**Background**

A rental firm hires out picking cells to packing halls for the season. It needs a four-axis delta picking robot that hangs over a conveyor, sorts light packs and turns them straight. Each unit is moved and re-hung many times a year, works two shifts a day, and is now and then driven into a crate by people who are new to it.

**Goals**

- Carry 3 kg of tool and product, centred up to 50 mm below the tool flange.
- Reach a workspace 1,100 mm across and at least 250 mm deep over that full width.
- With full load, go 25 mm up, 305 mm across, 25 mm down and back again in 0.5 s. Turn a load of 0.01 kg m² by half a turn on each way.
- Return to a taught place within 0.5 mm.
- Work again within 15 minutes of a light collision, without new parts.
- Hold the load when power fails. The stop function meets ISO 13849-1, category 3, PL d.
- Supply suction for the tool.
- Drop no grease or loose parts on the goods.

**Constraints**

- 200 robots a year.
- The firm's frames take three M12 bolts at 120° on a 558 mm circle, tightened from below. Their opening is 520 mm across, with 110 mm of height free above the bearing face.
- The halls have no place for a control cabinet.
- Mass: 75 kg at most.
- Tool flange: ISO 9409-1-31.5-4-M5.
- Supply: 230 V single phase, 16 A; air at 6 bar through 8 mm tube.
- Dusty halls at 5 to 35 °C with dripping pipes: IP22.
- The maker builds packing machinery in small batches. It can't take on large moulds or press tools, and a few fitters build each robot at the bench.

The designer's answer:

## What the pick cycle asks of a shoulder

Half a cycle takes 0.25 s. A smooth 305 mm move then peaks at 2π × 0.305 / 0.25² = 31 m/s² and 2.4 m/s. Payload, platform and the moving share of rods and shaft come to about 4.5 kg, so the platform needs 140 N sideways.

Near the middle the rods stand 35° off plumb. One pair takes 2/3 × 140 / sin 35° plus its share of the weight, about 180 N. Its line passes 260 mm from the shoulder, which makes 47 N m. Arm and rotor inertia add about 8.

A 3.2 N m motor at 3,000 rpm through 20:1 gives 3.2 × 20 × 0.94 = 60 N m rated, 179 peak and 900°/s. The cycle asks 55 N m and about 310°/s.

The worst load is the motor's own peak: 179 / 0.385 = 465 N across the arm's end. At the top of the workspace, where the rods meet the arm at only 41°, the pair carries 465 / sin 41° = 710 N. The load's tipping adds to its half share, so I allow 450 N a rod.

## Arm and rod lengths come from the rim

The arm is 385 mm and the rods are 850. The shoulder runs from 40° up to 85° down.

| Choice | Over the full 1,100 mm |
|---|---|
| 385 and 850 | 276 mm deep; rods lean asin(550/850) = 40.3° |
| Arm of 350 | 223 mm deep: too shallow |
| Rods of 800 | 43.4°: past the 41° that the ball joints allow |

The upper 250 mm puts the tool flange between about 890 and 1,140 mm below the frame.

Arm tubes are carbon fibre, 42 x 38; rods are 12 x 9. At 120 GPa a rod buckles at π² × 120,000 × 696 / 850² = 1.1 kN, against 450 N.

## Joints that let go in a crash

Ordinary rod ends tilt about 15°, far too little. Forked bearing joints reach the angle, but they weigh more and break in a crash. I use open sockets on Ø12 balls. A spring at each end pulls the two rods of a pair together: 14 N + 6.9 N/mm × 5.27 mm = 50 N. This also takes up play. Whether spring and lip keep the sockets on through the full-load pick cycle has to be worked out, then tried.

Acetal liners run dry, so the rod joints need no grease above the goods. Their lip clicks over the ball at an estimated 55 N. In a crash the sockets jump off, the central shaft is there to catch the platform on its buffer (to be tested), and a fitter snaps them back on.

## Turning the tool from above

| Fourth axis | Verdict |
|---|---|
| Motor on the platform | The drive weighs 3.4 kg, more than the payload, and its cables flex at every pick |
| Motor in the base, telescopic shaft | Chosen: 0.7 kg of shaft, no cable on the arms |

The shaft is a Ø10 ball spline in a carbon tube between two universal joints. Set in phase, they turn the flange evenly. Between its buffers it measures 628 to 1,090 mm from joint to joint; the workspace asks 648 to 1,053.

Half a turn in 0.25 s needs 316 rad/s² × 0.0135 kg m² = 4.3 N m and 1,440°/s. The same motor through 5:1 is held to 13 N m and 2,000°/s by its amplifier. At 40.3° that is 13 / cos 40.3° = 17 N m between the joints, which bear 22.

## Shoulder drives short enough for the bolt circle

The M12 bolts are tightened from below, so the body stays inside them: the deck's radius is 259 mm. The drives lie level beneath it. With a 50 mm gearbox, the motor housing's far corner lies at √(198.5² + 139²) = 242 mm. A gearbox 40 mm longer would put it at 267, outside the deck.

So each gearbox is built into its aluminium seat, from a bought gear set and a 60 x 90 x 13 crossed-roller bearing. That bearing carries the overhung arm alone. At the rim the leaning rods push the arm sideways with 465 × tan 40.3° / sin 67° = 428 N, 385 mm out. With the 56 mm overhang that tilts the bearing with about 180 N m, or 2 × 180 / 0.074 = 4.9 kN. With the direct loads added it stays under 6 kN, on an 18 kN bearing.

The motors are frameless kits in turned housings, the same on all four axes. Each has an absolute encoder and a 2.5 N m brake. The brake holds 2.5 × 20 = 50 N m at the arm; load and arm together ask about 4.5 × 9.81 × 0.385 + 2 = 19 at most.

## Electronics and air in the base

A 25 mm deck carries the shoulder drives below, and the amplifiers, controller, supply and safety relay above. A cast ring round them has three ears for the frame. A lid fan draws air through a foam mat, past the amplifiers, down over the shoulder motors and up a central duct. An estimated 100 m³/h warms by 600 / (1.2 × 1,005 × 0.028) = 18 K. Spun roofs cover inlets and outlet.

All motors stand still, so their cables never flex. A filter regulator under one ear feeds a vacuum ejector under another.

## Pieces for 200 robots a year

| Pieces | Material | Process | What it asks of the shape |
|---|---|---|---|
| Crown | A356 | Sand casting, milled | One core, 1.2° draft |
| Deck, motor seats | 6061-T6 | Milled from plate | Pockets open to the cutter |
| Hubs, elbow heads, platform | A356 | Investment casting, machined | Seats cut afterwards |
| Gearbox carriers, rotor shafts | C45 | Turned, seats ground | Round steps |
| Spindle, drive stub, ball studs | 420 stainless | Turned; studs hardened | Radiused roots |
| Cover | ABS V0 | Vacuum forming | Leaning walls; a 5 mm sheet thins to 2.35 |
| Lid, canopy, fan cap | 3003-H14 | Spinning | Round, bends of four thicknesses |
| Liners, hub caps | Acetal | Turned | |
| Spring clips | PA6-GF30 | Injection moulding | 2,400 a year justify one small tool |
| Air bracket | 304 stainless | Laser cutting | Flat |

A moulded cover would need the large tool that the maker can't take on.

## Build, zero and service

1. Build each gearbox into its seat and pick a shim to measure. Run the motor by itself, bolt it on, and screw the drive under the deck.
2. Fit the fourth drive, duct, electronics, crown and lid.
3. Fit the cover from below, then the telescope with its platform, the collars and the arms. Snap on the rods and hook the springs.
4. Set each arm level with a Ø4 gauge pin through hub and collar into the seat. The controller stores zero.

The frame leaves only 15 mm above the fan's roof, so the robot comes down before filter or electronics are serviced. At 65 kg overhead that needs a lift with a cradle, still to be worked out, that holds it by the ears until the bolts are tight. This lift and the shoulder stops named below aren't yet in the model that follows; both hold up its release, and so do the missing boots on the central shaft and the trial of the tool's hose. A worn liner is jacked out with an M6 screw.

## Check against the brief

| Target | Verdict |
|---|---|
| 3 kg, centred 50 mm below the flange | To be tested; by calculation the rods take 450 N against 1.1 kN, the spindle's Ø12 bends at 3 × 31 × 66 / 170 = 36 MPa, and its lower bearing takes 3 × 31 × 91 / 25 = 340 N of 2.4 kN static |
| 1,100 mm across, 250 deep | Met: 276 |
| 0.5 s cycle with half a turn | To be tested; 55 of 60 N m rated in the middle, without the 25 mm lifts; the mean load with them has to be worked out |
| Return within 0.5 mm | To be tested; gear play decides it: 1 arcmin at a shoulder is 385 × 0.00029 = 0.11 mm at the elbow, and the gear set still needs a limit for it |
| Working 15 minutes after a collision | To be tested |
| Load held without power | Met for the arms: 50 N m against 19; the ejector's valve stays open without current, as one that closes would drop the pack; this costs air whenever the robot is off; hold of the suction to be tested |
| Category 3, PL d | Two channels and monitored reset provided; to be validated |
| Suction | Ejector fitted; flow to be tested |
| Nothing drops on the goods | Dry rod joints, seals and hub caps; to be tested. Open: the shaft's spline and universal joints are greased and hang over the goods, with a wiper on the spline but no boots on the joints; boots over joints and spline have to be designed before release, as even a food-grade grease could drop |
| Two shifts a day | Not shown: the life of liners, gears and springs under the pick cycle has to be calculated and confirmed by a long run |
| Frame | Met: three M12 on 558, one of them turned with an open spanner; 95 of the 110 mm above the bearing face; the signal plugs on the lid's flank are angled ones, which come with the robot but aren't in the model, as a straight one and the bend of its lead would reach past the opening |
| No cabinet | Met: amplifiers, controller, supply and safety relay stand on the deck, inside the crown; the braking resistor hangs under it |
| 75 kg | Estimated at 65; to be weighed |
| Tool flange | Met: Ø40 face, Ø20 pilot, four M5 on 31.5 |
| Supply and air | Air met: 6 bar, 8 mm tube. Full power would overload the mains: 3,000 W / 230 V = 13 A before the power factor, 13 / 0.6 = 22 A with the 0.6 usual for uncorrected amplifiers. So the controller limits the draw to 230 × 16 × 0.6 = 2,200 W; current and cycle to be tested |
| IP22, 35 °C | To be tested |

Trade-offs that I accept, except for the missing stops and the untried hose:

- The rods lean to within 0.7° of their limit at the rim.
- The shoulders have no hard stops. The controller keeps the telescope inside its stroke, and an unmastered robot only jogs at low torque. If the controller fails, an arm can run on with 179 N m, so each shoulder needs a stop beyond both ends of its travel; room and strength have to be worked out. All three arms together drive the telescope onto its buffers before they meet these stops; whether it bears that has to be checked.
- Each shoulder gearbox needs its own shim, measured by hand.
- The supply socket stands below one mounting bolt, so that bolt goes in before the socket and stays in its ear. The ejector's filter bowl stands below another, and is screwed off to put that bolt in.
- To reach a shoulder motor, the arms, collars, telescope and cover come off first.
- If the tool's suction hose hung free from the ejector, an arm could tear it off and fling the pack. So two straps hold it on the arm beside the ejector and three on one of that arm's rods, each with a loop of its own for an 8 mm hose. The hose needs slack at the ejector, at the elbow and, for the tool's turns, at the flange; how much, and its drag and swing, are to be tested.

design.py (build123d, millimetres) builds the pieces and their assembly, and ends with product, the parts list, where each made piece names the folder of its shop programs. Its other words: bodies: what moves as one, the first standing still; joins: how the copies of a body hold; joints: a tree, each at 0 in the pose drawn; stops: copies that meet at the end of a range; loops: pins that close a linkage; couples: gears, screws, belts and cables; cables: drawn only; order: each copy with the way it comes from, and how far; show: about six seconds of the product at work; stands: false if it is held, hung or bolted down; mounted: what a wall, door or bench holds; yearly: how many are made in a year; spec: the ratings, loads, sizes and flows of such a product; drives: what moves each axis; tools: tool points with their payload. Part 1 of 4:

FILE: design.py
"""Four-axis delta picking robot: 1,100 mm workspace, 3 kg, amplifiers and controller in the base."""
from functools import cache
from math import atan2, cos, degrees, hypot, radians, sin, sqrt, tan

from build123d import *


# ---------------------------------------------------------------- skeleton
ARM_BEARINGS = (-60, 60, 180)
SHOULDER_R, SEAT_H, TOOL_DROP = 152, 94, 46  # the shoulders hang SEAT_H under the deck, the tool flange TOOL_DROP under the lower balls
ARM, BALL_DROP, ARM_UP = 385, 15, 14.5  # the elbow balls lie BALL_DROP under the tube's axis
ARM_HIGHEST, ARM_LOWEST = 40, -85
ROD, PAIR, PLATFORM_R = 850, 74, 37
ELBOW_R = SHOULDER_R + ARM * cos(radians(ARM_UP)) + BALL_DROP * sin(radians(ARM_UP))
PLATFORM_Z = TOOL_DROP
ELBOW_Z = PLATFORM_Z + sqrt(ROD**2 - (ELBOW_R - PLATFORM_R) ** 2)
SHOULDER_Z = ELBOW_Z - ARM * sin(radians(ARM_UP)) + BALL_DROP * cos(radians(ARM_UP))

# ---------------------------------------------------------------- fits and threads
SLIP, GLUE, GRIP, LEAD, SQUEEZE = 0.04, 0.1, 0.09, 0.5, 0.2  # pilot play, bond gap, press in plastic, lead-in chamfer, share that rubber is squeezed
SMALL_LEAD, WIDE_SLIP = 0.3, 0.09  # the lead-in on thin walls; the play of milled pilots over 60 across
FOAM_SQUEEZE, RING_GROOVE_W, NIP = 0.3, 2.5, 0.03  # share that foam is squeezed; the groove of a 2 mm O-ring; a shim that clamps a bearing ring is NIP thicker than its room
PROUD = 0.2  # a bearing ring under a clamping plate stands so far out of its seat: more than the 0.12 that its width may lack
DOWEL_SLOT = (1, 0.02)  # the second dowel of each pair stands in a slot: its play toward the first, and across
DOWEL_PLAY = 0.03  # a dowel beside a pilot is pressed in one piece, and has this play in the other
PITCH = {2.5: 0.45, 3: 0.5, 4: 0.7, 5: 0.8, 6: 1, 8: 1.25, 10: 1.5}
CLEAR = {2.5: 2.9, 3: 3.4, 4: 4.5, 5: 5.5, 6: 6.6, 8: 9, 10: 11}
HEAD_D = {2.5: 4.5, 3: 5.5, 4: 7, 5: 8.5, 6: 10, 8: 13, 10: 16}  # ISO 4762
KEY_AF = {2.5: 2, 3: 2.5, 4: 3, 5: 4, 6: 5, 8: 6, 10: 8}
SINK_D = {4: 8, 5: 10, 8: 15}
RELIEF = (1.5, 2)  # behind an M6 thread: off the diameter, wide
BEARING_BORE, BEARING_D, BEARING_W, BEARING_RINGS = 12, 28, 8, (17.1, 17.6)  # 6001
INNER_SHOULDER, OUTER_SHOULDER, BEARING_SEAT, JOURNAL = 16, 23, BEARING_D - 0.02, BEARING_BORE + 0.01  # N7 and m5
SLIDING_SEAT, WAVE, WAVE_ROOM, WAVE_PRESS = BEARING_D + 0.01, (27, 21, 0.3), 1.5, 0.2  # H7 for a ring that a wave spring preloads; the spring: outside, inside, strip

# ---------------------------------------------------------------- base; x runs along the first arm
DECK_Z, DECK_T, DECK_R, DECK_ROUND = SHOULDER_Z + SEAT_H, 25, 259, 7
BAY_R, BAY_FROM, BAY_TO, BAY_FLARE = 238, -56, 7.5, 4  # the set-back wall between two posts
NOTCH_R, NOTCH_W, NOTCH_ROUND, NOTCH_LEAN = 197, 66, 14, 43  # the arm swings up into the notch
CROWN_Z, CROWN_H, CROWN_R, CROWN_BORE, CROWN_WALL, DRAFT = DECK_Z + DECK_T, 99, 260, 440, 10, 1.2
BAY_H, CAST_ROUND = 44, 5
EAR_AT, EAR_T, EAR_R, EAR_ROOT_W, EAR_TIP_W, EAR_ROUND = 36, 20, 304, 134, 98, 16
EAR_HOLE_R, EAR_HOLE_D, EAR_SLOT, EAR_SLOT_Y = 279, 13.5, (30, 26, 7), 29  # one M12 bolt and two lifting slots an ear
EAR_RIB = (6, 12, 292)  # under each flank: wide, deep at the root, where it runs out
MOUNT_PAD, MOUNT_SPIGOT = (26, 14), (18, 5)  # the frame bears on these three pads, above all else on the ears; its middle is open
POCKET_R, POCKET_BACK_W, POCKET_MOUTH_W, POCKET_FLANK = 230, 100, 128, 44
FLANK_SCREW, FLANK_THREAD, FLANK_LEAN = (0.3, 21), 9, 2.5  # for the frame's earth strap, beside the inlet: its share of the flank, its height
WINDOW, WINDOW_UP, WINDOW_SET_BACK = (34, 24, 4), 28, 5
POST_R, POST_ANGLES, CROWN_THREAD, LID_THREAD, CROWN_DOWEL = 237, (15, 56.5), 20, 12, (8, 24)
CROWN_DOWEL_R, CROWN_DOWEL_AT = 231, (-48, 105)
LID_D, LID_T, LID_PLAY, LID_SCREW_R, LID_ANGLES = 484, 3, 1, 235, (10, 51.5, 90)
HOOD_FOOT, HOOD_TOP, HOOD_RISE, SPUN_BEND = 218, 184, 42, 4  # the lid's raised middle, inside; the radius of spun corners, in thicknesses
KERB_FOOT, KERB_TOP, KERB_RISE = 148, 138, 47  # the air inlets lie on a step, above any water on the lid
LID_RING, LID_GROOVE_W = (448, 3), 4  # O-ring inside the screws
LID_SOCKETS, SOCKET_THREAD = (-3, 7, 17), 16  # stop circuit, network, conveyor: their bearings on the hood's flank
BATTERY_AT, BATTERY_THREAD, PANEL_NUT, CLINCH_HOLE = 115, 20, 4, 5.4
FAN, FAN_CORNER, FAN_PITCH, FAN_HOLE = (120, 38), 6, 105, 116
INTAKE_D, INTAKE_PCD, INTAKE_COUNT, MAT, NUT_ROOM = 38, 220, 12, (270, 6), 8  # the air inlets, under one filter mat
CANOPY_T, CANOPY_TOP, CANOPY_RIM, CANOPY_DROP = 1.5, 86, 166, 31  # the roof over the inlets
FAN_CAP_TOP, FAN_CAP_RIM, FAN_CAP_DROP, CAP_POST, CAP_POST_PCD = 78, 90, 5, (7.1, 20), 140  # the roof over the outlet, on clinched standoffs
DUCT_D, DUCT_WALL, DUCT_SEAT, DUCT_PORT = 160, 3, 3, (22, 0, 146)  # from the deck up to the fan; its cable port: diameter, bearing, height
DUCT_GASKET, DUCT_LEADS = (172, 128, 5), {"motor": (0, 5, 6), "brake": (0, -5, 3), "encoder": (6, -2, 4), "fan": (-6, -2, 3)}  # in the port's grommet: across, up, diameter
VENT_D, VENT_PCD, VENT_COUNT = 28, 122, 9  # through the deck into the duct
WAY_D, BUSH_WALL, WAY_AT = 50, 1.5, (148, 126)  # through the deck over each motor, for its cables and its cooling air

# cover: z = 0 at the deck's underside
COVER_WALL, LOBE_CORNER, LOBE_ROUND, COVER_BLEND = 2.35, 17, 8, 6  # the wall is what the draw leaves of a 5 mm sheet
LOBE_R, LOBE_LEAN, LOBE_BEARING = 257, 6.4, 38
RIM_GAP, RIM_TAPE, THROAT_GASKET = 2, (6, 3), (71, 58, 4)  # white foam seals rim and throat to the deck
LOBE_SECTION = [(56, 30), (60, -75), (142, -168), (290, -136), (290, 30)]  # (distance along the bearing, z)
GEAR_WALL, GEAR_WALL_DRAFT, PAD_ROUND, PAD_BEVEL = 38, 1.5, 24, 56
GEAR_PAD = [(-170, -100), (62, -36), (80, 160), (-170, 160)]  # the flat round the collar, from the shoulder axis
LOBE_BACK = [((68, 130, -60), 155, 4), ((131, 226, 0), 116, 4.5)]  # two facets: a point, the bearing of the normal, the lean
SHELF_R, SHELF_Z, SHELF_RISE, SHELF_LEAN, SHELF_ROUND = 236, -73.5, 5.5, 3, 14
SLOT_ROOF, SLOT_ROUND, SLOT_EDGE = [(20, -90), (180, -33), (231, 60)], 12, 8
THROAT_D, THROAT_Z, THROAT_LEAN, THROAT_HOLE = 92, -5, 4, 52
LOBE_WELL, SHELF_WELL, WELL_FLOOR_D, WELL_FLARE, WELL_ROUND = (118, 149, -151), (-18, 183, -49), 15, 0.5, 4
BUTTON_AT, BUTTON_HOLE, BUTTON_D, PANEL_PLAY = (180, -46), 22, 36, 0.5
STANDOFF_AF, STANDOFF_STUD, STANDOFF_THREAD, STANDOFF_SEAT, SEAL_WASHER = 10, (6, 12), 12, 14, (12, 2)

# ---------------------------------------------------------------- drive units, with four motors alike; z = 0 at the gearbox's output face
SHOULDER_RATIO, WRIST_RATIO, SHOULDER_BOX, WRIST_BOX = 20, 5, 50, 56
MOTOR_RATED, MOTOR_PEAK, MOTOR_RPM, GEAR_YIELD = 3.2, 9.5, 3000, 0.94
OUTPUT_AT = 42
OUTPUT_D, OUTPUT_PILOT, OUTPUT_PCD, OUTPUT_DOWEL, OUTPUT_THREAD = 40, 20, 31.5, 5, 13  # ISO 9409-1-31.5 on the fourth gearbox and the tool flange; the hubs have M6 on the same circle
# No stock gearbox is short enough for the lobes: a shoulder's is built into its seat, from a bearing and a gear set. Steps are (diameter, from, to).
BOX_BEARING, BOX_BORE, BOX_ROLLERS, BOX_SHOULDERS = (90, 8, 21), 60, 74, (68, 82)  # crossed-roller bearing 60 x 90 x 13, on k5 and in H7
BOX_SHIM_D, BOX_SHIM_T = 89.8, 0.3  # between its outer ring and the case, picked for each gearbox
CARRIER_NOSE, CARRIER_COLLAR_D, CARRIER_PLATE_T, CARRIER_THREAD, DOWEL_DEPTH = (50, 0, 4), 63, 2, 10, 8
BOX_FLANGE, BOX_PCD, BOX_SCREWS, BOX_THREAD, CASE_RING = (118, 24, 40), 109, 8, 10, (95, 2)
BOX_RING_D, BOX_STAGES, FIRST_CARRIER = 72, [(24, 4, 23.2, 36.2), (18, 3, 41, 47)], (60, 36.7, 40.7)  # module 1, 4:1 after 5:1; a stage: its sun, its planets, from, to
RING_GEAR, RING_PRESS, PLANET_PIN, PIN_PRESS = (84, 23.5, 47.5), 0.08, (8, 12), 0.02  # the ring's seat holds 500 Nm; a pin's hole: diameter, deep
# the fourth axis's gearbox, size 64
WRIST_NOSE, WRIST_FLANGE, WRIST_D, WRIST_PCD, WRIST_BEARINGS = (64, 5, 16), (86, 16, 23), 68, 79, [(52, 6, 13), (52, 14, 21)]
WRIST_RING_D, WRIST_STAGES, SUN_HUB = 52, [(13, 3, 26, 40)], 16
# the motor: z = 0 at the gearbox's back
MOTOR_PILOT, MOTOR_FLANGE, MOTOR_RECESS, MOTOR_BOSS, MOTOR_THREAD = (50, -2.5, 0), (108, 0, 8), (90, 4, 8), (36, 4, 12), 9
MOTOR_SEAL, SEAL_SHOULDER, FLANGE_RING = (24, MOTOR_PILOT[1], 1.5), 18, (54, 2)  # a shaft seal 16 x 24 x 4 on the pinion's hardened hub, and an O-ring, shut the gear room
HOUSING_SPIGOT, HOUSING_FLANGE, HOUSING, HOUSING_PCD, HOUSING_BEVEL = (90, 5, 8), (108, 8, 14), (93, 14, 51), 101, 4
STACK, COILS, STATOR_BORE, MAGNETS = (85, 12, 38), (58, 76, 7, 43), 53, (52, 13, 37)  # the coils: between two diameters, from, to
WINDING_ROOM, HOUSING_BOSS = (83.4, 38, 46), (52, 41, 46)  # 3 of air all round the coils, as 230 V asks in category III
FRONT_BEARING_Z, REAR_BEARING_Z, LEAD_HOLE, LEAD_R = 4, 40, 9, 35
SHAFT_NOSE, SHAFT_DRUM, SHAFT_RIM, SHAFT_BRAKE, SHAFT_TAIL, SHAFT_FLAT = (10, -9, 2.5), (44, 13, 37), (47, 37, 39), (10, 48, 63), (6, 63, 74), 4
SUN_PRESS, TAIL_THREAD = 0.03, 7  # the pinion's seat carries 39 Nm, four times the motor's peak
BRAKE, BRAKE_PCD, BRAKE_DISC = (56, 50, 70), 45, (38, 53, 55)
ENCODER, ENCODER_PCD, ENCODER_HUB = (35, 69, 79), 28, (10, 71, 76)
SEAT_AT, SEAT_LIP, SEAT_HOLE, SEAT_R, SEAT_BOSS, SEAT_STEP, SEAT_CORNER, STEP_CORNER = 43, 6, 64, 59, 98, 11, 3, 6
SEAT_FOOT, SEAT_PITCH, SEAT_ROWS, SEAT_DOWEL, SEAT_THREAD = (53, 30), 38, (10.5, 42.5), (5, 16), 21  # the foot: deep, thick
SEAT_T = OUTPUT_AT + BOX_FLANGE[1] - SEAT_AT

# ---------------------------------------------------------------- upper arm; the hub's z runs along the shoulder axis
COLLAR_AF, COLLAR_ROUND, COLLAR_FACE, COLLAR_HEAD, COLLAR_SPIGOT, COLLAR_PCD = 82, 16, 29, 6.3, 79, 72
COLLAR_HOLE, COLLAR_HOLE_SLANT, COLLAR_GASKET, SEAL = 82, 30, (90, 4), (50, 60, 7)
HUB, HUB_NECK, HUB_BORE, HUB_FLOOR, HUB_PILOT = (54, -28, 28), 49, 43, 31, 3
WEAR_SLEEVE, SLEEVE_PRESS, HUB_WASHER = (SEAL[0], 30, 41), 0.08, (42.6, 19, 3)  # the seal's track and its interference; the plate under the screw heads
HUB_SOCKET, HUB_BLEND, HUB_SEAT = (48, 50), (50, 52, 12, 38), 24
CAP_T, CAP_PLUG, CAP_WALL, CAP_RING, CAP_GROOVE = 1.5, (44, 7), 3, (41.5, 1.5), (3, 5)
CAP_SQUEEZE, PRY_NOTCH = 0.15, (8, 1.5)  # the notch takes a screwdriver's blade, on the hub's upper side
ZERO_AT, ZERO_PIN, ZERO_DEPTH, ZERO_LUG = (36, -50), 4, 5, (10, 26)  # with the arm level, a gauge pin goes through the hub's lug and the collar into the seat
TUBE_D, TUBE_BORE, TUBE_END = 42, 38, 364
TUBE_PIN, TUBE_PINS_AT = (3, 6), (44, 354)  # from above; they set the balls parallel to the shoulder while the bonds cure
ELBOW_D, ELBOW_RIM, ELBOW_NOSE, ELBOW_SPIGOT, ELBOW_ROOM = 48, 7, 9, 22, (31, 1, 8)
ELBOW_WING = [(0, -10, 25, 21), (9, -7, 24.5, 20), (17, 1, 23.2, 16.5), (23, 7, 21.5, 13)]  # across, top, bottom, thickness

# ---------------------------------------------------------------- ball joints and rods
BALL_D, BALL_NECK, STUD_COLLAR, STUD_AF, STUD_REACH, STUD_THREAD, STUD_BOSS = 12, 7, (11.5, 3.5), 10, 11, (8, 12), 12
NECK_ROUND, STUD_RELIEF = 1.5, (6.2, 2.5, 1)
SOCKET_D, SOCKET_WAIST, SOCKET_SHANK, SOCKET_L, SOCKET_RAMP, SOCKET_NECK = 21, (13, 14), (14.5, 21), 42, (11, 10), 35
LINER_D, LINER_T, LINER_CORNER, LINER_HOLE, BALL_PLAY = 15, 7, 2, 5, 0.14  # pressing the liner in closes most of its play
LINER_LIP = (13.4, 0, 1.4)  # thin and unbacked, so that about 55 N click it over the ball, on or off
ROD_D, ROD_BORE, ROD_LAP = 12, 9, 13
HOSE_STRAP, ARM_STRAPS_AT, ROD_STRAPS_AT = (8, 1.5, 11), (180, 300), (170, 400, 630)  # they lead the tool's hose: its diameter, the strap's thickness and width
PIVOT_AT, PIVOT, CLIP_PIVOT, CLIP_TAIL = 25, (3, 24), 3.1, 4
CLIP_T, CLIP_W, CLIP_GAP, CLIP_THROAT, CLIP_YOKE, CLIP_NOSE, CLIP_EYE = 8, 23, 15, 13, 17, (24, 6, 3), (21, 2.5)
SPRING_D, SPRING_WIRE, SPRING_COILS, SPRING_FREE = 9, 1.4, 11, 25  # its lengths are taken inside the loops
LOOP_R = SPRING_D / 2 - SPRING_WIRE
LOOP_AT = CLIP_EYE[0] + CLIP_EYE[1] / 2 + sqrt(LOOP_R**2 - (CLIP_NOSE[2] / 2) ** 2)  # a loop's centre, where it bears on both edges of the eye
SPRING_FITTED = PAIR - 2 * (LOOP_AT - LOOP_R)  # 30.3: it pulls with 50 N, and with 92 N (650 MPa) when a socket is lifted off its ball

# ---------------------------------------------------------------- fourth axis and platform; the platform's z = 0 is at its balls
JOINT_D, JOINT_HALF, JOINT_BORE, JOINT_HUB, JOINT_FORK, JOINT_BLOCK, JOINT_PIN = 22, 24, 10, 12, 12, 11.5, 6
JOINT_PRESS, JOINT_KEY, KEYWAY_DEPTHS = 0.03, (3, 10), (1.8, 1.4)  # U6 on h6 holds 30 Nm or more without play; a DIN 6885 key backs it and sets the joints in phase
STUB_T, STUB_ROUND = 6, 0.4  # 17 Nm give 87 MPa in a stub
UPPER_JOINT_Z = DECK_Z - STUB_T - JOINT_HALF
SPLINE_D, SPLINE_L, SPLINE_GROOVE, NUT_L, WIPER_T = 10, 551, 2.5, 30, 3
SLEEVE_D, SLEEVE_BORE, SLEEVE_L, PLUG_BODY, PLUG_AF, PLUG_LAP, DISC_T = 21, 19, 558, (19, 16), 17, 12, 5
BUFFER_BORE, BUFFER_L, DISC_WASHER = 13, 8, (12, 4.3, 1)  # a buffer at each end of the stroke
PLATFORM_TOP, BOSS_D, BOSS_END, BOSS_FLARE, BAR_D, WEB_T, RIB_T, RIB_AT = 5, 43, -31, (58, -20, -4), 13.5, 7, 4, 36
RING, RING_SEAT, RING_PLAY, RING_BEVEL = (47, -41, -31), (41.5, -35), 0.6, 1
TOOL_FLANGE, TOOL_PILOT_DEPTH = (40, -TOOL_DROP, -36), 5  # 40 across for the standard face
SPINDLE_BEARINGS_Z, SPINDLE_NUT, SPINDLE_TOP = (-34, -9), (17, 6), 6  # the nut: across flats, high
RETAINING_PLATE, PLATE_PCD, PLATE_THREAD = (45, 25, 2), 36, 7
LOWER_JOINT_Z = PLATFORM_Z + SPINDLE_TOP + JOINT_HALF
SLEEVE_Z = LOWER_JOINT_Z + JOINT_HALF + PLUG_BODY[1]
SPLINE_TOP = UPPER_JOINT_Z - JOINT_HALF + JOINT_HUB

# ---------------------------------------------------------------- fittings under the ears; x runs out through the ear
INLET, INLET_ROOM, INLET_FLOOR, CORNER = (22, 76, 40), (50, 32, 7), 8, 5
INLET_Z, INLET_SCREW_Y, INLET_Y, INLET_BORE = 31, 31, -7, 20
AIR_PORT_Y, AIR_PORT_Z, AIR_PORT_D = -22, 24, 12
EJECTOR_Z, EJECTOR_PORTS_Y, EJECTOR_PORTS_Z = 20, 26, 58  # under the far ear, with its air and its lead coming through the wall above it
FILTER_AT, FILTER_D, FILTER_L, AIR_TURN = (317, 0), 25, 61, -23  # both units are turned so that their ports lie in one line
REGULATOR_D, REGULATOR_L, AIR_GAP, AIR_SCREW_PITCH = 30, 132, 18, 14
GAUGE, GUARD_HOLE = (15, 24), (3, -15, 10)  # the hole: diameter, bearing, height over the guard's end
REGULATOR_HEAD, FILTER_HEAD, AIR_THREAD, AIR_DROP, AIR_BORE = 40, 20, (9.7, 7, 0.907), 10, 6  # all four ports are G1/8, AIR_DROP under the bracket
HOSE_D, HOSE_GRIP, HOSE_NUT, HOSE_DIP, HOSE_ELBOW = 10, 10, (18, 5, 17), 15, (16, 13, 16)  # the elbow: diameter, out from the filter, to its mouth
BRACKET_T, CLAMP, CLAMP_TONGUE, CLAMP_PITCH = 5, (42, 30, 12), 4, 14
TONGUE = (EAR_SLOT[0] - 1, EAR_SLOT[1] - 1, EAR_SLOT[2])

# ---------------------------------------------------------------- electrics on the deck
# Each unit: long, wide and high over its sockets, then its rows of sockets by name.
UNITS = {"amplifier": ((140, 47, 105), ("mains in", "mains on", "resistor", "motor"), ("bus in", "bus on", "control", "encoder")),  # a compact drive for a cold plate
         "controller": ((120, 40, 100), ("bus", "ejector", "board"), ("24 V", "network", "conveyor")),
         "supply": ((159, 30, 97), ("mains in", "controller", "board")),
         "safety relay": ((120, 23, 98), ("board", "stop")),
         "filter": ((88, 56, 75), ("mains on", "mains in"), ("supply",)),
         "contactor": ((58, 45, 73), ("coil", "mains on"), ("mains in",)),
         "resistor": ((88, 46, 24),), "ejector": ((64, 34, 22),)}
UNIT_FOOT, POWER_SOCKET, SIGNAL_SOCKET, SOCKET_H = (9, 3), (20, 12), (12, 9), 6
RACK_AT, AMPLIFIER_ROWS, CONTROL_ROWS = 78, (110, 165), (105, 145, 178)  # the tall units stand on edge, in rows across this bearing
GAP_AT = 42  # filter, contactor and board stand between a seat's screws, and leave them free
BOARD, BOARD_HOLES, BOARD_HOLE, BOARD_AT, BOARD_LIFT = (58, 110, 1.6), (50, 102), 3.2, (SHOULDER_R, GAP_AT), 8
EARTH_AT, BOND_AT, LID_BOND_AT = (209, -26), (202, -62), (108, -40)  # out along the inlet's ear, and across
BOARD_PLUGS = {"supply": (-12, -48), "contactor": (9, -50), "display": (-11, 50), "button": (7, 50), "cell": (-24, -32), "fan": (23, -28), "cut-out": (20, -41), "controller": (-12, 27), "safety relay": (-12, -3),
               **{f"{name} {n + 1}": (x, 37 - 17 * n) for name, x in (("amplifier", -24), ("brake", 24)) for n in range(4)}}

LOW = (Align.CENTER, Align.CENTER, Align.MIN)
HIGH = (Align.CENTER, Align.CENTER, Align.MAX)
FLIP = Rot(180, 0, 0)


# ================================================================ helpers
def polar(radius, angle):
    return radius * cos(radians(angle)), radius * sin(radians(angle))


def ring_of(diameter, count, start=0):
    return [polar(diameter / 2, start + k * 360 / count) for k in range(count)]


def thrice(radius, angles):
    return [polar(radius, angle + k * 120) for k in range(3) for angle in angles]


def turned(point, angle):
    return (point[0] * cos(radians(angle)) - point[1] * sin(radians(angle)), point[0] * sin(radians(angle)) + point[1] * cos(radians(angle)))


@cache
def barrel(diameter, start, end):
    """A cylinder on the z axis between two heights."""
    return Solid.make_cylinder(diameter / 2, abs(end - start), Plane.XY.offset(min(start, end)))


def sleeve(outside, bore, start, end):
    with BuildPart() as part:
        add(barrel(outside, start, end))
        add(barrel(bore, start, end), mode=Mode.SUBTRACT)
    return part.part


def cored(diameter, start, end, corner):
    """A hollow along z with a rounded floor at its end."""
    with BuildPart() as part:
        add(barrel(diameter, start, end))
        fillet(rims(part, (diameter, end)), corner)
    return part.part


def drilled(diameter, points, start, end):
    """Flat-ended holes along z."""
    return [Pos(*point) * barrel(diameter, start, end) for point in points]


def flat_ring(outside, inside, thickness, hole=0, points=()):
    """A ring cut from sheet, with holes of one size."""
    with BuildPart() as part:
        with BuildSketch():
            Circle(outside / 2)
            if inside:
                Circle(inside / 2, mode=Mode.SUBTRACT)
            if points:
                with Locations(*points):
                    Circle(hole / 2, mode=Mode.SUBTRACT)
        extrude(amount=thickness)
    return part.part


def ring_groove(ring, face, way):
    """An O-ring's groove in a face: outside, inside, from, to."""
    return sum(ring) + RING_GROOVE_W, sum(ring) - RING_GROOVE_W, face, face + way * (1 - SQUEEZE) * ring[1]


def circles(part, diameter):
    return part.edges().filter_by(GeomType.CIRCLE).filter_by(lambda edge: abs(2 * edge.radius - diameter) < 0.01)


def rims(part, *places):
    """The round edges (diameter, z) on the z axis."""
    return [edge for diameter, z in places for edge in circles(part, diameter) if (edge.arc_center - Vector(0, 0, z)).length < 0.01]


def facet(point, bearing, lean, inset=0):
    normal = Vector(*polar(cos(radians(lean)), bearing), -sin(radians(lean)))
    return Plane(Vector(point) - normal * inset, z_dir=normal)


BOX_HOLES, WRIST_HOLES = ring_of(BOX_PCD, BOX_SCREWS, 22.5), ring_of(WRIST_PCD, BOX_SCREWS, 22.5)
OUTPUT_PIN, *OUTPUT_HOLES = ring_of(OUTPUT_PCD, 8, 45)
TOOL_HOLES = ring_of(OUTPUT_PCD, 4)
MOTOR_HOLES, HOUSING_HOLES = ring_of(HOUSING_PCD, 4, 45), ring_of(HOUSING_PCD, 4)
BRAKE_HOLES, ENCODER_HOLES = ring_of(BRAKE_PCD, 3, 90), ring_of(ENCODER_PCD, 2, 135)
COLLAR_HOLES, ZERO_HOLE = ring_of(COLLAR_PCD, 4), polar(*ZERO_AT)
PLANET_HOLES, CARRIER_HOLES = (ring_of((BOX_STAGES[0][0] + BOX_RING_D) / 2, BOX_STAGES[0][1], start) for start in (22.5, 67.5))
SEAT_SCREWS, SEAT_DOWELS = ([(x, z) for z in rows for x in (-SEAT_PITCH, SEAT_PITCH)] for rows in (SEAT_ROWS, [SEAT_FOOT[0] / 2]))
SEAT_SCREW_HOLES, SEAT_DOWEL_HOLES = ([turned((SHOULDER_R + x, SEAT_AT + z), a) for a in (0, 120, 240) for x, z in points] for points in (SEAT_SCREWS, SEAT_DOWELS))
POST_HOLES, LID_HOLES = thrice(POST_R, POST_ANGLES), thrice(LID_SCREW_R, LID_ANGLES)
CROWN_DOWEL_HOLES = [polar(CROWN_DOWEL_R, a) for a in CROWN_DOWEL_AT]
WAYS, VENTS = [turned(WAY_AT, a) for a in (0, 120, 240)], ring_of(VENT_PCD, VENT_COUNT)
LOBE_WELLS, SHELF_WELLS = ([turned(well, a) for a in (0, 120, 240)] for well in (LOBE_WELL, SHELF_WELL))
BOARD_POINTS = [(x * BOARD_HOLES[0] / 2, y * BOARD_HOLES[1] / 2) for x in (-1, 1) for y in (-1, 1)]
INLET_EAR, AIR_EAR, FAR_EAR = EAR_AT + 240, EAR_AT, EAR_AT + 120


def standing(bearing, x, y=0):
    """On the deck, with the long side square to the bearing."""
    return Rot(0, 0, bearing) * Pos(x, y, DECK_T) * Rot(0, 0, 90)


# where the bought units stand, in the deck's coordinates, each with its kind
AMPLIFIERS = [("amplifier", standing(RACK_AT + a, AMPLIFIER_ROWS[row])) for a, row in ((0, 1), (120, 1), (120, 0), (0, 0))]
CONTROLLER, SUPPLY, SAFETY_RELAY = ((kind, standing(RACK_AT + 240, row)) for kind, row in zip(("controller", "supply", "safety relay"), CONTROL_ROWS))
MAINS_FILTER, CONTACTOR = ((kind, standing(bearing, SHOULDER_R, GAP_AT)) for kind, bearing in (("filter", 240), ("contactor", 120)))
RESISTOR = ("resistor", Rot(0, 0, 208) * Pos(135, 0, 0) * Rot(180, 0, 90))


def feet(kind):
    return [(side * (UNITS[kind][0][0] + UNIT_FOOT[0]) / 2, 0) for side in (-1, 1)]


def foot_places(*units):
    return [place * Pos(*foot, UNIT_FOOT[1]) for kind, place in units for foot in feet(kind)]


TOP_FEET, UNDER_FEET = foot_places(*AMPLIFIERS, SUPPLY, CONTROLLER, SAFETY_RELAY, MAINS_FILTER, CONTACTOR), foot_places(RESISTOR)
TOP_TAPS = [tuple(foot.position)[:2] for foot in TOP_FEET] + [turned(point, INLET_EAR) for point in (EARTH_AT, BOND_AT)]
UNDER_TAPS = [tuple(foot.position)[:2] for foot in UNDER_FEET]
BOARD_TAPS = [(BOARD_AT[0] + x, BOARD_AT[1] + y) for x, y in BOARD_POINTS]
WRIST_SEAT = WRIST_FLANGE[1]
WRIST_RECESS, WRIST_GRIP, SEAT_GRIP, DECK_THREAD = WRIST_FLANGE[0] + 2, 9.5, 16, 11
DUCT_GROOVE = (DUCT_D + 1, DUCT_D - 2 * DUCT_WALL - 2 * GLUE, DECK_T - DUCT_SEAT, DECK_T)


# ================================================================ base
def bay_wedge(reach):
    """The plan of a bay, with its two splayed sides."""
    sides = [(polar(BAY_R, at), polar(CROWN_R, at + way * BAY_FLARE)) for at, way in ((BAY_FROM, -1), (BAY_TO, 1))]
    ends = [[tuple(Vector(a) + (Vector(b) - Vector(a)) * k)[:2] for k in (-1, reach)] for a, b in sides]
    with BuildSketch() as plan:
        Polygon((0, 0), *ends[0], polar(2 * CROWN_R, (BAY_FROM + BAY_TO) / 2), *ends[1][::-1], align=None)
    return plan.sketch


@cache
def deck_outline():
    with BuildSketch() as bay:
        add(bay_wedge(3))
        Circle(BAY_R, mode=Mode.SUBTRACT)
        with Locations((NOTCH_R + CROWN_R / 2, 0)):
            RectangleRounded(CROWN_R, NOTCH_W, NOTCH_ROUND)
    with BuildSketch() as plan:
        Circle(DECK_R)
        with PolarLocations(0, 3):
            add(bay.sketch, mode=Mode.SUBTRACT)
        fillet([v for v in plan.vertices() if hypot(v.X, v.Y) > BAY_R - 1], DECK_ROUND)
    return plan.sketch


def dowel_slot(pair, diameter):
    """For the second dowel of a pair. It points at the first, so that it only stops turning, and their distance may stray."""
    (x0, y0), (x, y) = pair
    with BuildSketch() as plan, Locations((x, y)):
        SlotOverall(*(diameter + play for play in DOWEL_SLOT), rotation=degrees(atan2(y - y0, x - x0)))
    return plan.sketch


SEAT_DOWEL_PAIRS = list(zip(SEAT_DOWEL_HOLES[::2], SEAT_DOWEL_HOLES[1::2]))
DECK_DOWEL_HOLES = {SEAT_DOWEL[0]: SEAT_DOWEL_HOLES[::2], CROWN_DOWEL[0]: CROWN_DOWEL_HOLES[:1]}
SEAT_SLOT_Z, CROWN_SLOT_Z = SEAT_DOWEL[1] / 2 + 1, DECK_T - CROWN_DOWEL[1] / 2 - 1


def make_deck():
    """The plate that carries all four drives and cools the amplifiers; its edge is the band between crown and cover."""
    with BuildPart() as part:
        extrude(deck_outline(), amount=DECK_T)
        add([barrel(WRIST_NOSE[0], 0, DECK_T), barrel(WRIST_RECESS, WRIST_SEAT, DECK_T), sleeve(*DUCT_GROOVE)], mode=Mode.SUBTRACT)
        through = {CLEAR[4]: WRIST_HOLES, CLEAR[8]: SEAT_SCREW_HOLES, CLEAR[10]: POST_HOLES, WAY_D: WAYS, VENT_D: VENTS, **DECK_DOWEL_HOLES}
        add([hole for d, points in through.items() for hole in drilled(d, points, 0, DECK_T)], mode=Mode.SUBTRACT)
        for pair in SEAT_DOWEL_PAIRS:
            extrude(dowel_slot(pair, SEAT_DOWEL[0]), amount=SEAT_SLOT_Z, mode=Mode.SUBTRACT)
        extrude(Plane.XY.offset(CROWN_SLOT_Z) * dowel_slot(CROWN_DOWEL_HOLES, CROWN_DOWEL[0]), amount=DECK_T - CROWN_SLOT_Z, mode=Mode.SUBTRACT)
        chamfer(rims(part, (WRIST_NOSE[0], WRIST_SEAT)), LEAD)
        add(drilled(SINK_D[4], WRIST_HOLES, 0, WRIST_SEAT - WRIST_GRIP) + drilled(SINK_D[8], SEAT_SCREW_HOLES, SEAT_GRIP, DECK_T), mode=Mode.SUBTRACT)
        add(drilled(4, TOP_TAPS, DECK_T - DECK_THREAD, DECK_T) + drilled(3, BOARD_TAPS, DECK_T - DECK_THREAD, DECK_T), mode=Mode.SUBTRACT)
        add(drilled(4, UNDER_TAPS, 0, DECK_THREAD) + drilled(STANDOFF_STUD[0], LOBE_WELLS + SHELF_WELLS, 0, STANDOFF_SEAT), mode=Mode.SUBTRACT)
    return part.part


WINDOW_PLANE = Plane(origin=(NOTCH_R + WINDOW_UP * sin(radians(NOTCH_LEAN)), 0, WINDOW_UP * cos(radians(NOTCH_LEAN))), x_dir=(0, 1, 0), z_dir=facet((0, 0, 0), 0, NOTCH_LEAN).z_dir)


def notch_tool(grow):
    """The scoop over an arm."""
    lean = tan(radians(NOTCH_LEAN))
    with BuildPart() as part:
        with BuildSketch(Plane.XY.offset(-20)):
            with Locations((NOTCH_R - grow - 20 * lean + 70, 0)):
                RectangleRounded(140, NOTCH_W + 2 * grow + 1, NOTCH_ROUND + grow)
        with BuildSketch(Plane.XY.offset(CROWN_H)):
            with Locations((NOTCH_R - grow + CROWN_H * lean + 70, 0)):
                RectangleRounded(140, NOTCH_W + 2 * grow - 5, NOTCH_ROUND + grow)
        loft(ruled=True)
    return part.part


def pocket_flank(z):
    """The two ends of one side of the pocket under an ear, at a height."""
    taper = 2 * tan(radians(DRAFT)) * (CROWN_H - EAR_T - z)
    side = -POCKET_BACK_W / 2 - taper
    return (POCKET_R - taper / 2, side), (POCKET_R + POCKET_FLANK, side - POCKET_MOUTH_W + POCKET_BACK_W)


@cache
def crown_outside(low=0, high=CROWN_H):
    """The crown's outer form between two heights, drafted from the top down."""
    slope, under_ear = tan(radians(DRAFT)), CROWN_H - EAR_T
    with BuildPart() as bay:
        with BuildSketch(Plane.XZ) as section:
            eave = (CROWN_R - BAY_R) / (under_ear - BAY_H)
            Polygon((BAY_R - 20 * slope, -20), (CROWN_R + 10, -20), (CROWN_R + 10, under_ear + 10 / eave), (BAY_R + BAY_H * slope, BAY_H), align=None)
            fillet(section.vertices().sort_by(Axis.Y)[2], CAST_ROUND)
        revolve(axis=Axis.Z)
        for at, way in ((BAY_FROM, -1), (BAY_TO, 1)):
            split(bisect_by=facet((*polar(BAY_R, at), 0), at + way * 128, -2), keep=Keep.BOTTOM)
    with BuildPart() as pocket:
        for z in (-20, under_ear):
            with BuildSketch(Plane.XY.offset(z)) as plan:
                Polygon(*pocket_flank(z), *[(x, -y) for x, y in pocket_flank(z)[::-1]], align=None)
                fillet(plan.vertices().group_by(Axis.X)[0], CAST_ROUND + 3)
        loft(ruled=True)
        fillet(pocket.faces().sort_by(Axis.Z)[-1].edges(), 3)
    with BuildPart() as ear:
        with BuildSketch(Plane.XY.offset(under_ear)) as plan:
            root = CROWN_R - 25
            Polygon((root, -EAR_ROOT_W / 2), (EAR_R, -EAR_TIP_W / 2), (EAR_R, EAR_TIP_W / 2), (root, EAR_ROOT_W / 2), align=None)
            fillet(plan.vertices().group_by(Axis.X)[-1], EAR_ROUND)
        extrude(amount=high - under_ear, taper=-DRAFT)
    ribs, (rib_w, rib_h, rib_end) = [], EAR_RIB
    for side in (-1, 1):
        with BuildPart() as rib:
            for x, depth in ((root, rib_h), (rib_end, 0.5)):
                flank = (EAR_ROOT_W + (EAR_TIP_W - EAR_ROOT_W) * (x - root) / (EAR_R - root)) / 2 - 1
                with BuildSketch(Plane.YZ.offset(x)) as section, Locations((side * (flank - rib_w / 2), under_ear + 3)):
                    Trapezoid(rib_w + 1, depth + 3, 84, align=(Align.CENTER, Align.MIN), rotation=180)
                    fillet(section.vertices().group_by(Axis.Y)[0], 1.5)
            loft(ruled=True)
        ribs.append(rib.part)
    with BuildPart() as part:
        with Locations((0, 0, low)):
            Cone(CROWN_R - (CROWN_H - low) * slope + 1, CROWN_R + (high - CROWN_H) * slope + 1, high - low, align=LOW)
        with PolarLocations(0, 3):
            add(bay.part, mode=Mode.SUBTRACT)
        with PolarLocations(0, 3):
            add(notch_tool(0), mode=Mode.SUBTRACT)
        with PolarLocations(0, 3, start_angle=EAR_AT):
            add(ear.part)
        with PolarLocations(0, 3, start_angle=EAR_AT):
            add(pocket.part, mode=Mode.SUBTRACT)
        with PolarLocations(0, 3, start_angle=EAR_AT):
            add(ribs)
    return part.part


@cache
def crown_room(low=-1, high=CROWN_H + 1):
    """The room inside the crown, with the status window."""
    with BuildPart() as part:
        add(barrel(CROWN_BORE, low, high))
        with PolarLocations(0, 3):
            add(notch_tool(CROWN_WALL + 2), mode=Mode.SUBTRACT)
        with BuildSketch(WINDOW_PLANE.offset(1)):
            RectangleRounded(*WINDOW)
        extrude(amount=-2 * CROWN_WALL)
    return part.part


def wall_plane(ear, y, z):
    """On the drafted back wall of the pocket under an ear, z pointing out."""
    origin = (*turned((POCKET_R - (CROWN_H - EAR_T - z) * tan(radians(DRAFT)), y), ear), z)
    return Plane(origin=origin, x_dir=(*polar(1, ear + 90), 0), z_dir=facet(origin, ear, DRAFT).z_dir)


def flank_plane(ear, share, z):
    """On that pocket's side, z pointing out."""
    back, mouth = (Vector(*turned(point, ear), z) for point in pocket_flank(z))
    along = mouth - back
    return facet(back + along * share, degrees(atan2(along.Y, along.X)) + 90, FLANK_LEAN)


EAR_HOLES = thrice(EAR_HOLE_R, [EAR_AT])
LID_Z, LID_GROOVE_D, LID_BOND = CROWN_H - LID_T, sum(LID_RING), turned(LID_BOND_AT, INLET_EAR)
LID_GROOVE_Z = LID_Z - (1 - SQUEEZE) * LID_RING[1]
INLET_SCREWS, EJECTOR_PORTS = ([(side * y, 0) for side in (-1, 1)] for y in (INLET_SCREW_Y, EJECTOR_PORTS_Y))


def make_crown():
    """The cast ring that houses the electrics and hangs the robot by three ears."""
    with BuildPart() as part:
        add(crown_outside())
        add(crown_room(), mode=Mode.SUBTRACT)
        with BuildSketch(Plane.XY.offset(CROWN_H)):
            with PolarLocations(EAR_HOLE_R, 3, start_angle=EAR_AT), Locations((0, -EAR_SLOT_Y), (0, EAR_SLOT_Y)):
                RectangleRounded(*EAR_SLOT)
            with Locations(*EAR_HOLES):
                Circle(EAR_HOLE_D / 2)
        extrude(amount=-EAR_T, mode=Mode.SUBTRACT)
        add([barrel(LID_D + 2 * LID_PLAY, LID_Z, CROWN_H), sleeve(LID_GROOVE_D + LID_GROOVE_W, LID_GROOVE_D - LID_GROOVE_W, LID_GROOVE_Z, LID_Z)], mode=Mode.SUBTRACT)
        add(drilled(5, LID_HOLES, LID_Z - LID_THREAD, LID_Z) + drilled(10, POST_HOLES, 0, CROWN_THREAD), mode=Mode.SUBTRACT)
        add(drilled(CROWN_DOWEL[0], CROWN_DOWEL_HOLES, 0, CROWN_DOWEL[1] / 2) + drilled(MOUNT_SPIGOT[0], EAR_HOLES, CROWN_H - MOUNT_SPIGOT[1] - 1, CROWN_H), mode=Mode.SUBTRACT)
        with Locations(*[(*point, CROWN_DOWEL[1] / 2) for point in CROWN_DOWEL_HOLES]):
            Cone(CROWN_DOWEL[0] / 2, 0, CROWN_DOWEL[0] / 2 * tan(radians(31)), align=LOW, mode=Mode.SUBTRACT)  # the drill's point
        wall = (-2 * CROWN_WALL, 2)
        add([wall_plane(INLET_EAR, 0, INLET_Z) * hole for hole in drilled(5, INLET_SCREWS, *wall) + drilled(INLET_BORE, [(INLET_Y, 0)], *wall)], mode=Mode.SUBTRACT)
        add(wall_plane(AIR_EAR, AIR_PORT_Y, AIR_PORT_Z) * barrel(AIR_PORT_D, *wall), mode=Mode.SUBTRACT)
        add(flank_plane(INLET_EAR, *FLANK_SCREW) * barrel(4, -FLANK_THREAD, 2), mode=Mode.SUBTRACT)
        add([wall_plane(FAR_EAR, 0, EJECTOR_Z) * hole for hole in drilled(4, feet("ejector"), *wall)], mode=Mode.SUBTRACT)
        add([wall_plane(FAR_EAR, 0, EJECTOR_PORTS_Z) * hole for hole in drilled(AIR_PORT_D, EJECTOR_PORTS, *wall)], mode=Mode.SUBTRACT)
    return part.part


def make_mount_pad():
    """Takes an M12 bolt; z = 0 on the ear."""
    with BuildPart() as part:
        add([barrel(MOUNT_PAD[0], 0, MOUNT_PAD[1]), barrel(MOUNT_SPIGOT[0] - GLUE, -MOUNT_SPIGOT[1], 0)])
        chamfer(rims(part, MOUNT_PAD, (MOUNT_SPIGOT[0] - GLUE, -MOUNT_SPIGOT[1])), LEAD)
        add(barrel(EAR_HOLE_D, -MOUNT_SPIGOT[1], MOUNT_PAD[1]), mode=Mode.SUBTRACT)
    return part.part


def square_of(pitch):
    return ring_of(pitch * sqrt(2), 4, 45)


FAN_HOLES, CAP_POSTS = square_of(FAN_PITCH), ring_of(CAP_POST_PCD, 4)
HOOD_OPENINGS, CLINCH_HOLES = {FAN_HOLE: [(0, 0)], INTAKE_D: ring_of(INTAKE_PCD, INTAKE_COUNT)}, [*FAN_HOLES, LID_BOND]
LID_LINE = [(0, KERB_RISE), (KERB_TOP, KERB_RISE), (KERB_FOOT, HOOD_RISE), (HOOD_TOP, HOOD_RISE), (HOOD_FOOT, 0), (LID_D / 2, 0)]
CANOPY_LINE = [(0, 0), (CANOPY_TOP, 0), (CANOPY_RIM, -CANOPY_DROP)]
FAN_CAP_LINE = [(0, 0), (FAN_CAP_TOP, 0), (FAN_CAP_RIM, -FAN_CAP_DROP)]
FLANK_R, FLANK_SLOPE = (HOOD_FOOT + HOOD_TOP) / 2, degrees(atan2(HOOD_RISE, HOOD_FOOT - HOOD_TOP))


def on_flank(bearing):
    """Half way up the hood's outside, z pointing out."""
    return Rot(0, 0, bearing) * Pos(FLANK_R, 0, HOOD_RISE / 2) * Rot(0, FLANK_SLOPE, 0) * Pos(0, 0, LID_T) * Rot(0, 0, 90)


FLANK_HOLES = [(on_flank(bearing), SOCKET_THREAD + PANEL_PLAY) for bearing in LID_SOCKETS] + [(on_flank(BATTERY_AT), BATTERY_THREAD + PANEL_PLAY)]


def spun_line(corners, thickness):
    """The inside of a spun sheet, from its axis to its rim."""
    with BuildLine() as line:
        FilletPolyline(*corners, radius=SPUN_BEND * thickness)
    return line.wire()


def spun(corners, thickness):
    section = spun_line(corners, thickness).offset_2d(thickness, side=Side.LEFT)
    with BuildPart() as part:
        with BuildSketch(Plane.XZ):
            make_face(section.edges())
        revolve(axis=Axis.Z)
    return part.part


def make_lid():
    """A shallow hood over the electrics, with the fan in its middle, the air inlets round it, and the sockets on its flank."""
    with BuildPart() as part:
        add(spun(LID_LINE, LID_T))
        add([hole for d, points in (HOOD_OPENINGS | {CLINCH_HOLE: CLINCH_HOLES}).items() for hole in drilled(d, points, KERB_RISE, KERB_RISE + LID_T)], mode=Mode.SUBTRACT)
        add([place * barrel(d, -2 * LID_T, 1) for place, d in FLANK_HOLES] + drilled(CLEAR[5], LID_HOLES, 0, LID_T), mode=Mode.SUBTRACT)
    return part.part


def make_canopy():
    """Lies on the fan, parts its outlet from the inlets, and sheds drips 37 beyond them."""
    with BuildPart() as part:
        add(spun(CANOPY_LINE, CANOPY_T))
        add([barrel(FAN_HOLE, 0, CANOPY_T), *drilled(CLEAR[4], FAN_HOLES, 0, CANOPY_T), *drilled(CAP_POST[0], CAP_POSTS, 0, CANOPY_T)], mode=Mode.SUBTRACT)
    return part.part


def make_fan_cap():
    """Reaches 32 past the outlet, and drips on the canopy's slope."""
    with BuildPart() as part:
        add(spun(FAN_CAP_LINE, CANOPY_T))
        add(drilled(CLEAR[4], CAP_POSTS, 0, CANOPY_T), mode=Mode.SUBTRACT)
    return part.part


def make_filter_mat():
    """Open-cell foam that lies round the fan; it lifts off to be washed."""
    with BuildPart() as part:
        with BuildSketch():
            Circle(MAT[0] / 2)
            RectangleRounded(FAN[0], FAN[0], FAN_CORNER, mode=Mode.SUBTRACT)
            with Locations(LID_BOND):
                Circle(NUT_ROOM / 2, mode=Mode.SUBTRACT)
        extrude(amount=MAT[1])
    return part.part


def make_duct_gasket():
    """Sticks under the lid, round the fan's nuts, and closes on the duct's end."""
    return flat_ring(*DUCT_GASKET, NUT_ROOM, FAN_HOLES)


DUCT_TOP = DECK_T + LID_Z + KERB_RISE - (1 - FOAM_SQUEEZE) * DUCT_GASKET[2]

def make_duct():
    """Leads the air from under the deck past the fourth motor to the fan; z = 0 at the deck's underside."""
    port_d, bearing, height = DUCT_PORT
    with BuildPart() as part:
        add(sleeve(DUCT_D, DUCT_D - 2 * DUCT_WALL, DECK_T - DUCT_SEAT, DUCT_TOP))
        add(Pos(0, 0, height) * Rot(0, 0, bearing) * Rot(0, 90, 0) * barrel(port_d, 0, DUCT_D), mode=Mode.SUBTRACT)
    return part.part


def lobe(inset):
    """One motor lobe of the cover: a straight block with a conical outer side, between the gearbox wall and the back wall."""
    with BuildPart() as gear_side:
        wall = facet((SHOULDER_R, GEAR_WALL, -SEAT_H), -90, GEAR_WALL_DRAFT, inset)
        pad = Plane(origin=wall.origin, x_dir=(1, 0, 0), z_dir=wall.z_dir)
        with BuildSketch(pad) as plan:
            Polygon(*GEAR_PAD, align=None)
            fillet(plan.vertices(), PAD_ROUND)
            offset(amount=-inset * tan(radians(45 - PAD_BEVEL / 2)))
        extrude(amount=-250, taper=-PAD_BEVEL)
        fillet(gear_side.faces().sort_by(Axis.Y)[0].edges(), SHELF_ROUND - inset)
    with BuildPart() as back_side:
        Box(700, 700, 500)
        for side in LOBE_BACK:
            split(bisect_by=facet(*side, inset), keep=Keep.BOTTOM)
        fillet(back_side.edges().sort_by_distance(LOBE_BACK[1][0])[0], PAD_ROUND - inset)
    with BuildPart() as part:
        with BuildSketch(Plane(origin=(0, 0, 0), x_dir=(*polar(1, LOBE_BEARING), 0), z_dir=(*polar(1, LOBE_BEARING - 90), 0))) as section:
            Polygon(*LOBE_SECTION, align=None)
            fillet(section.vertices().filter_by_position(Axis.Y, -200, 0), LOBE_CORNER)
            offset(amount=-inset, kind=Kind.INTERSECTION)
        extrude(amount=140, both=True)
        lean = tan(radians(LOBE_LEAN))
        with Locations(Rot(0, 0, 180 + LOBE_BEARING) * Pos(0, 0, -200)):
            Cone(LOBE_R - 200 * lean - inset, LOBE_R + 50 * lean - inset, 250, align=LOW, mode=Mode.INTERSECT)
        fillet(part.edges(Select.NEW).sort_by(Axis.Z)[0], LOBE_CORNER - inset)
        for side in (gear_side.part, back_side.part):
            add(side, mode=Mode.INTERSECT)
            fillet([e for e in part.edges(Select.NEW) if e.center().Z < LOBE_SECTION[0][1] - inset - 1], LOBE_ROUND - inset)
    return part.part


def arm_slot(inset):
    """The channel in the cover that hub and arm lie in."""
    with BuildPart() as part:
        with BuildSketch(Plane.XZ.offset(-NOTCH_W)) as section:
            Polygon(*SLOT_ROOF, (330, SLOT_ROOF[-1][1]), (330, -150), (SLOT_ROOF[0][0], -150), align=None)
            fillet(section.vertices().sort_by_distance((*SLOT_ROOF[1], 0))[0], SLOT_ROUND + 6)
            offset(amount=inset, kind=Kind.INTERSECTION)
        extrude(amount=2 * NOTCH_W + 8)
        split(bisect_by=facet((SHOULDER_R, -NOTCH_W / 2, 0), -90, -SHELF_LEAN, -inset), keep=Keep.BOTTOM)
        fillet(part.faces().sort_by(Axis.Y)[0].edges().filter_by(GeomType.LINE, reverse=True), SLOT_ROUND + inset)
    return part.part


def shelf_z(radius):
    return SHELF_Z + radius * tan(radians(SHELF_RISE))


def shelf_plane(radius, angle):
    """On the cover's underside, z pointing out of it."""
    return Plane(origin=(*polar(radius, angle), shelf_z(radius)), z_dir=facet((0, 0, 0), angle, 90 - SHELF_RISE).z_dir)


@cache
def cover_form(inset, top=0):
    """The cover as a solid, inset from its outer face: shelf, arm slots, lobes, throat and screw wells."""
    with BuildPart() as part:
        with BuildSketch(Plane.XZ) as section:
            lean = tan(radians(SHELF_LEAN))
            corner = SHELF_R + shelf_z(SHELF_R) * lean - inset
            Polygon((0, 20), (0, SHELF_Z + inset), (corner, shelf_z(corner) + inset), (SHELF_R + 20 * lean - inset, 20), align=None)
            fillet(section.vertices().group_by(Axis.Y)[1], SHELF_ROUND - inset)
        revolve(axis=Axis.Z)
        slot, bulge = arm_slot(inset), lobe(inset)
        with PolarLocations(0, 3):
            add(slot, mode=Mode.SUBTRACT)
        fillet([e for e in part.edges(Select.NEW) if e.center().Z < 19], SLOT_EDGE - inset)
        with PolarLocations(0, 3):
            add(bulge)
        fillet([e for e in part.edges(Select.NEW) if e.bounding_box().min.Z < 0], COVER_BLEND + inset)
        with BuildSketch(Plane.XZ) as section:
            mouth, lean = THROAT_D / 2 + inset, tan(radians(THROAT_LEAN))
            Polygon((0, -90), (mouth + (90 + SHELF_Z) * lean, -90), (mouth + (SHELF_Z - THROAT_Z - inset) * lean, THROAT_Z + inset), (0, THROAT_Z + inset), align=None)
            fillet(section.vertices().group_by(Axis.Y)[-1].sort_by(Axis.X)[-1], COVER_BLEND + inset)
        revolve(axis=Axis.Z, mode=Mode.SUBTRACT)
        fillet(part.edges(Select.NEW), WELL_ROUND - inset)
        with BuildPart(mode=Mode.PRIVATE) as well:
            with BuildSketch(Plane.XZ) as section:
                Polygon((0, -20), (WELL_FLOOR_D / 2 + 20 * WELL_FLARE + inset * hypot(1, WELL_FLARE), -20), (WELL_FLOOR_D / 2 + inset * (hypot(1, WELL_FLARE) - WELL_FLARE), inset), (0, inset), align=None)
                fillet(section.vertices().group_by(Axis.Y)[-1].sort_by(Axis.X)[-1], 1.5 + inset)
            revolve(axis=Axis.Z)
        with PolarLocations(0, 3), Locations(LOBE_WELL, SHELF_WELL):
            add(well.part, mode=Mode.SUBTRACT)
        fillet(part.edges(Select.NEW), WELL_ROUND - inset)
        split(bisect_by=Plane.XY.offset(top), keep=Keep.BOTTOM)
    return part.part


COLLAR_WALL = facet((SHOULDER_R, GEAR_WALL, -SEAT_H), -90, GEAR_WALL_DRAFT, COVER_WALL / 2)
COLLAR_CUT = Vector(0, -cos(radians(COLLAR_HOLE_SLANT)), -sin(radians(COLLAR_HOLE_SLANT)))


def make_cover():
    """Vacuum-formed in one piece; it slides up over the three gearboxes."""
    with BuildPart() as opening:  # cut from below, past the shelf
        with BuildSketch(COLLAR_WALL):
            Circle(COLLAR_HOLE / 2)
        extrude(amount=2 * COVER_WALL, dir=COLLAR_CUT, both=True)
    with BuildPart() as part:
        add(cover_form(0, -RIM_GAP))
        add(cover_form(COVER_WALL, 5), mode=Mode.SUBTRACT)
        add(barrel(THROAT_HOLE, THROAT_Z - 1, 0), mode=Mode.SUBTRACT)
        with PolarLocations(0, 3):
            add(opening.part, mode=Mode.SUBTRACT)
            for x, y, z in (LOBE_WELL, SHELF_WELL):
                add(Pos(x, y, z) * barrel(CLEAR[6], -1, 5), mode=Mode.SUBTRACT)
        add(shelf_plane(*BUTTON_AT) * barrel(BUTTON_HOLE + PANEL_PLAY, -6, 2), mode=Mode.SUBTRACT)
    return part.part


def make_throat_gasket():
    return flat_ring(*THROAT_GASKET)


def standoff_length(well):
    return -well[2] - COVER_WALL - (1 - SQUEEZE) * SEAL_WASHER[1]


def standoff(length):
    """A hexagon post from the deck down to a screw well; z = 0 at its shoulder."""
    stud, reach = STANDOFF_STUD
    with BuildPart() as part:
        with BuildSketch():
            RegularPolygon(STANDOFF_AF / 2, 6, major_radius=False)
        extrude(amount=-length)
        add([barrel(stud - RELIEF[0], 0, RELIEF[1]), barrel(stud, RELIEF[1], reach)])
        chamfer(rims(part, (stud, reach)), LEAD)
        add(barrel(5, -length, STANDOFF_THREAD - length), mode=Mode.SUBTRACT)
    return part.part


def make_lobe_post():
    return standoff(standoff_length(LOBE_WELL))


def make_shelf_post():
    return standoff(standoff_length(SHELF_WELL))


def make_inlet_box():
    """Carries the supply socket; z = 0 on the crown's wall."""
    depth, width, height = INLET
    with BuildPart() as part:
        with BuildSketch():
            RectangleRounded(width, height, CORNER)
        extrude(amount=depth)
        with BuildSketch():
            RectangleRounded(*INLET_ROOM)
        extrude(amount=depth - INLET_FLOOR, mode=Mode.SUBTRACT)
        add(drilled(CLEAR[5], INLET_SCREWS, 0, depth) + drilled(INLET_BORE, [(INLET_Y, 0)], 0, depth), mode=Mode.SUBTRACT)
    return part.part


CLAMP_HOLES = [(EAR_HOLE_R + side * CLAMP_PITCH / 2, -EAR_SLOT_Y) for side in (-1, 1)]
AIR_UNITS = [Pos(*FILTER_AT) * Rot(0, 0, AIR_TURN) * Pos(0, y) for y in (0, AIR_GAP + (FILTER_D + REGULATOR_D) / 2)]
AIR_HOLES = [tuple((unit * Pos(*point)).position)[:2] for unit in AIR_UNITS for point in ring_of(AIR_SCREW_PITCH, 2)]
BRACKET_OUTLINE = [(260, -42), (304, -42), (325, -14), (350, 46), (326, 56), (312, 24), (298, 8), (298, -17), (260, -17)]  # clear of the M12 bolt's washer and socket


def make_air_bracket():
    with BuildPart() as part:
        with BuildSketch() as plan:
            Polygon(*BRACKET_OUTLINE, align=None)
            fillet(plan.vertices(), 4)
            with Locations(*CLAMP_HOLES):
                Circle(CLEAR[6] / 2, mode=Mode.SUBTRACT)
            with Locations(*AIR_HOLES):
                Circle(CLEAR[4] / 2, mode=Mode.SUBTRACT)
        extrude(amount=BRACKET_T)
    return part.part


def make_bracket_clamp():
    """Lies on the ear, beside the mount pad and lower than it, with its tongue in a lifting slot."""
    with BuildPart() as part:
        with BuildSketch():
            RectangleRounded(*CLAMP[:2], CORNER)
        extrude(amount=CLAMP[2])
        with BuildSketch():
            RectangleRounded(*TONGUE)
        extrude(amount=-CLAMP_TONGUE)
        add(drilled(6, ring_of(CLAMP_PITCH, 2), -CLAMP_TONGUE, CLAMP[2]), mode=Mode.SUBTRACT)
    return part.part


# ================================================================ drive units
@cache
def seat_outline():
    with BuildSketch() as plan:
        Circle(SEAT_R)
        Rectangle(2 * SEAT_R, SEAT_H, align=(Align.CENTER, Align.MAX))
    return plan.sketch


FOOT_EDGE = SEAT_FOOT[1] - SEAT_H
SEAT_BORES = [(BOX_BEARING[0] + 0.01, OUTPUT_AT + BOX_BEARING[1] - SEAT_AT, SEAT_T), (BOX_SHOULDERS[1], SEAT_LIP, SEAT_T), (SEAT_HOLE, 0, SEAT_T)]
SEAT_GROOVE, FLANGE_GROOVE = ring_groove(CASE_RING, SEAT_T, -1), ring_groove(FLANGE_RING, 0, 1)
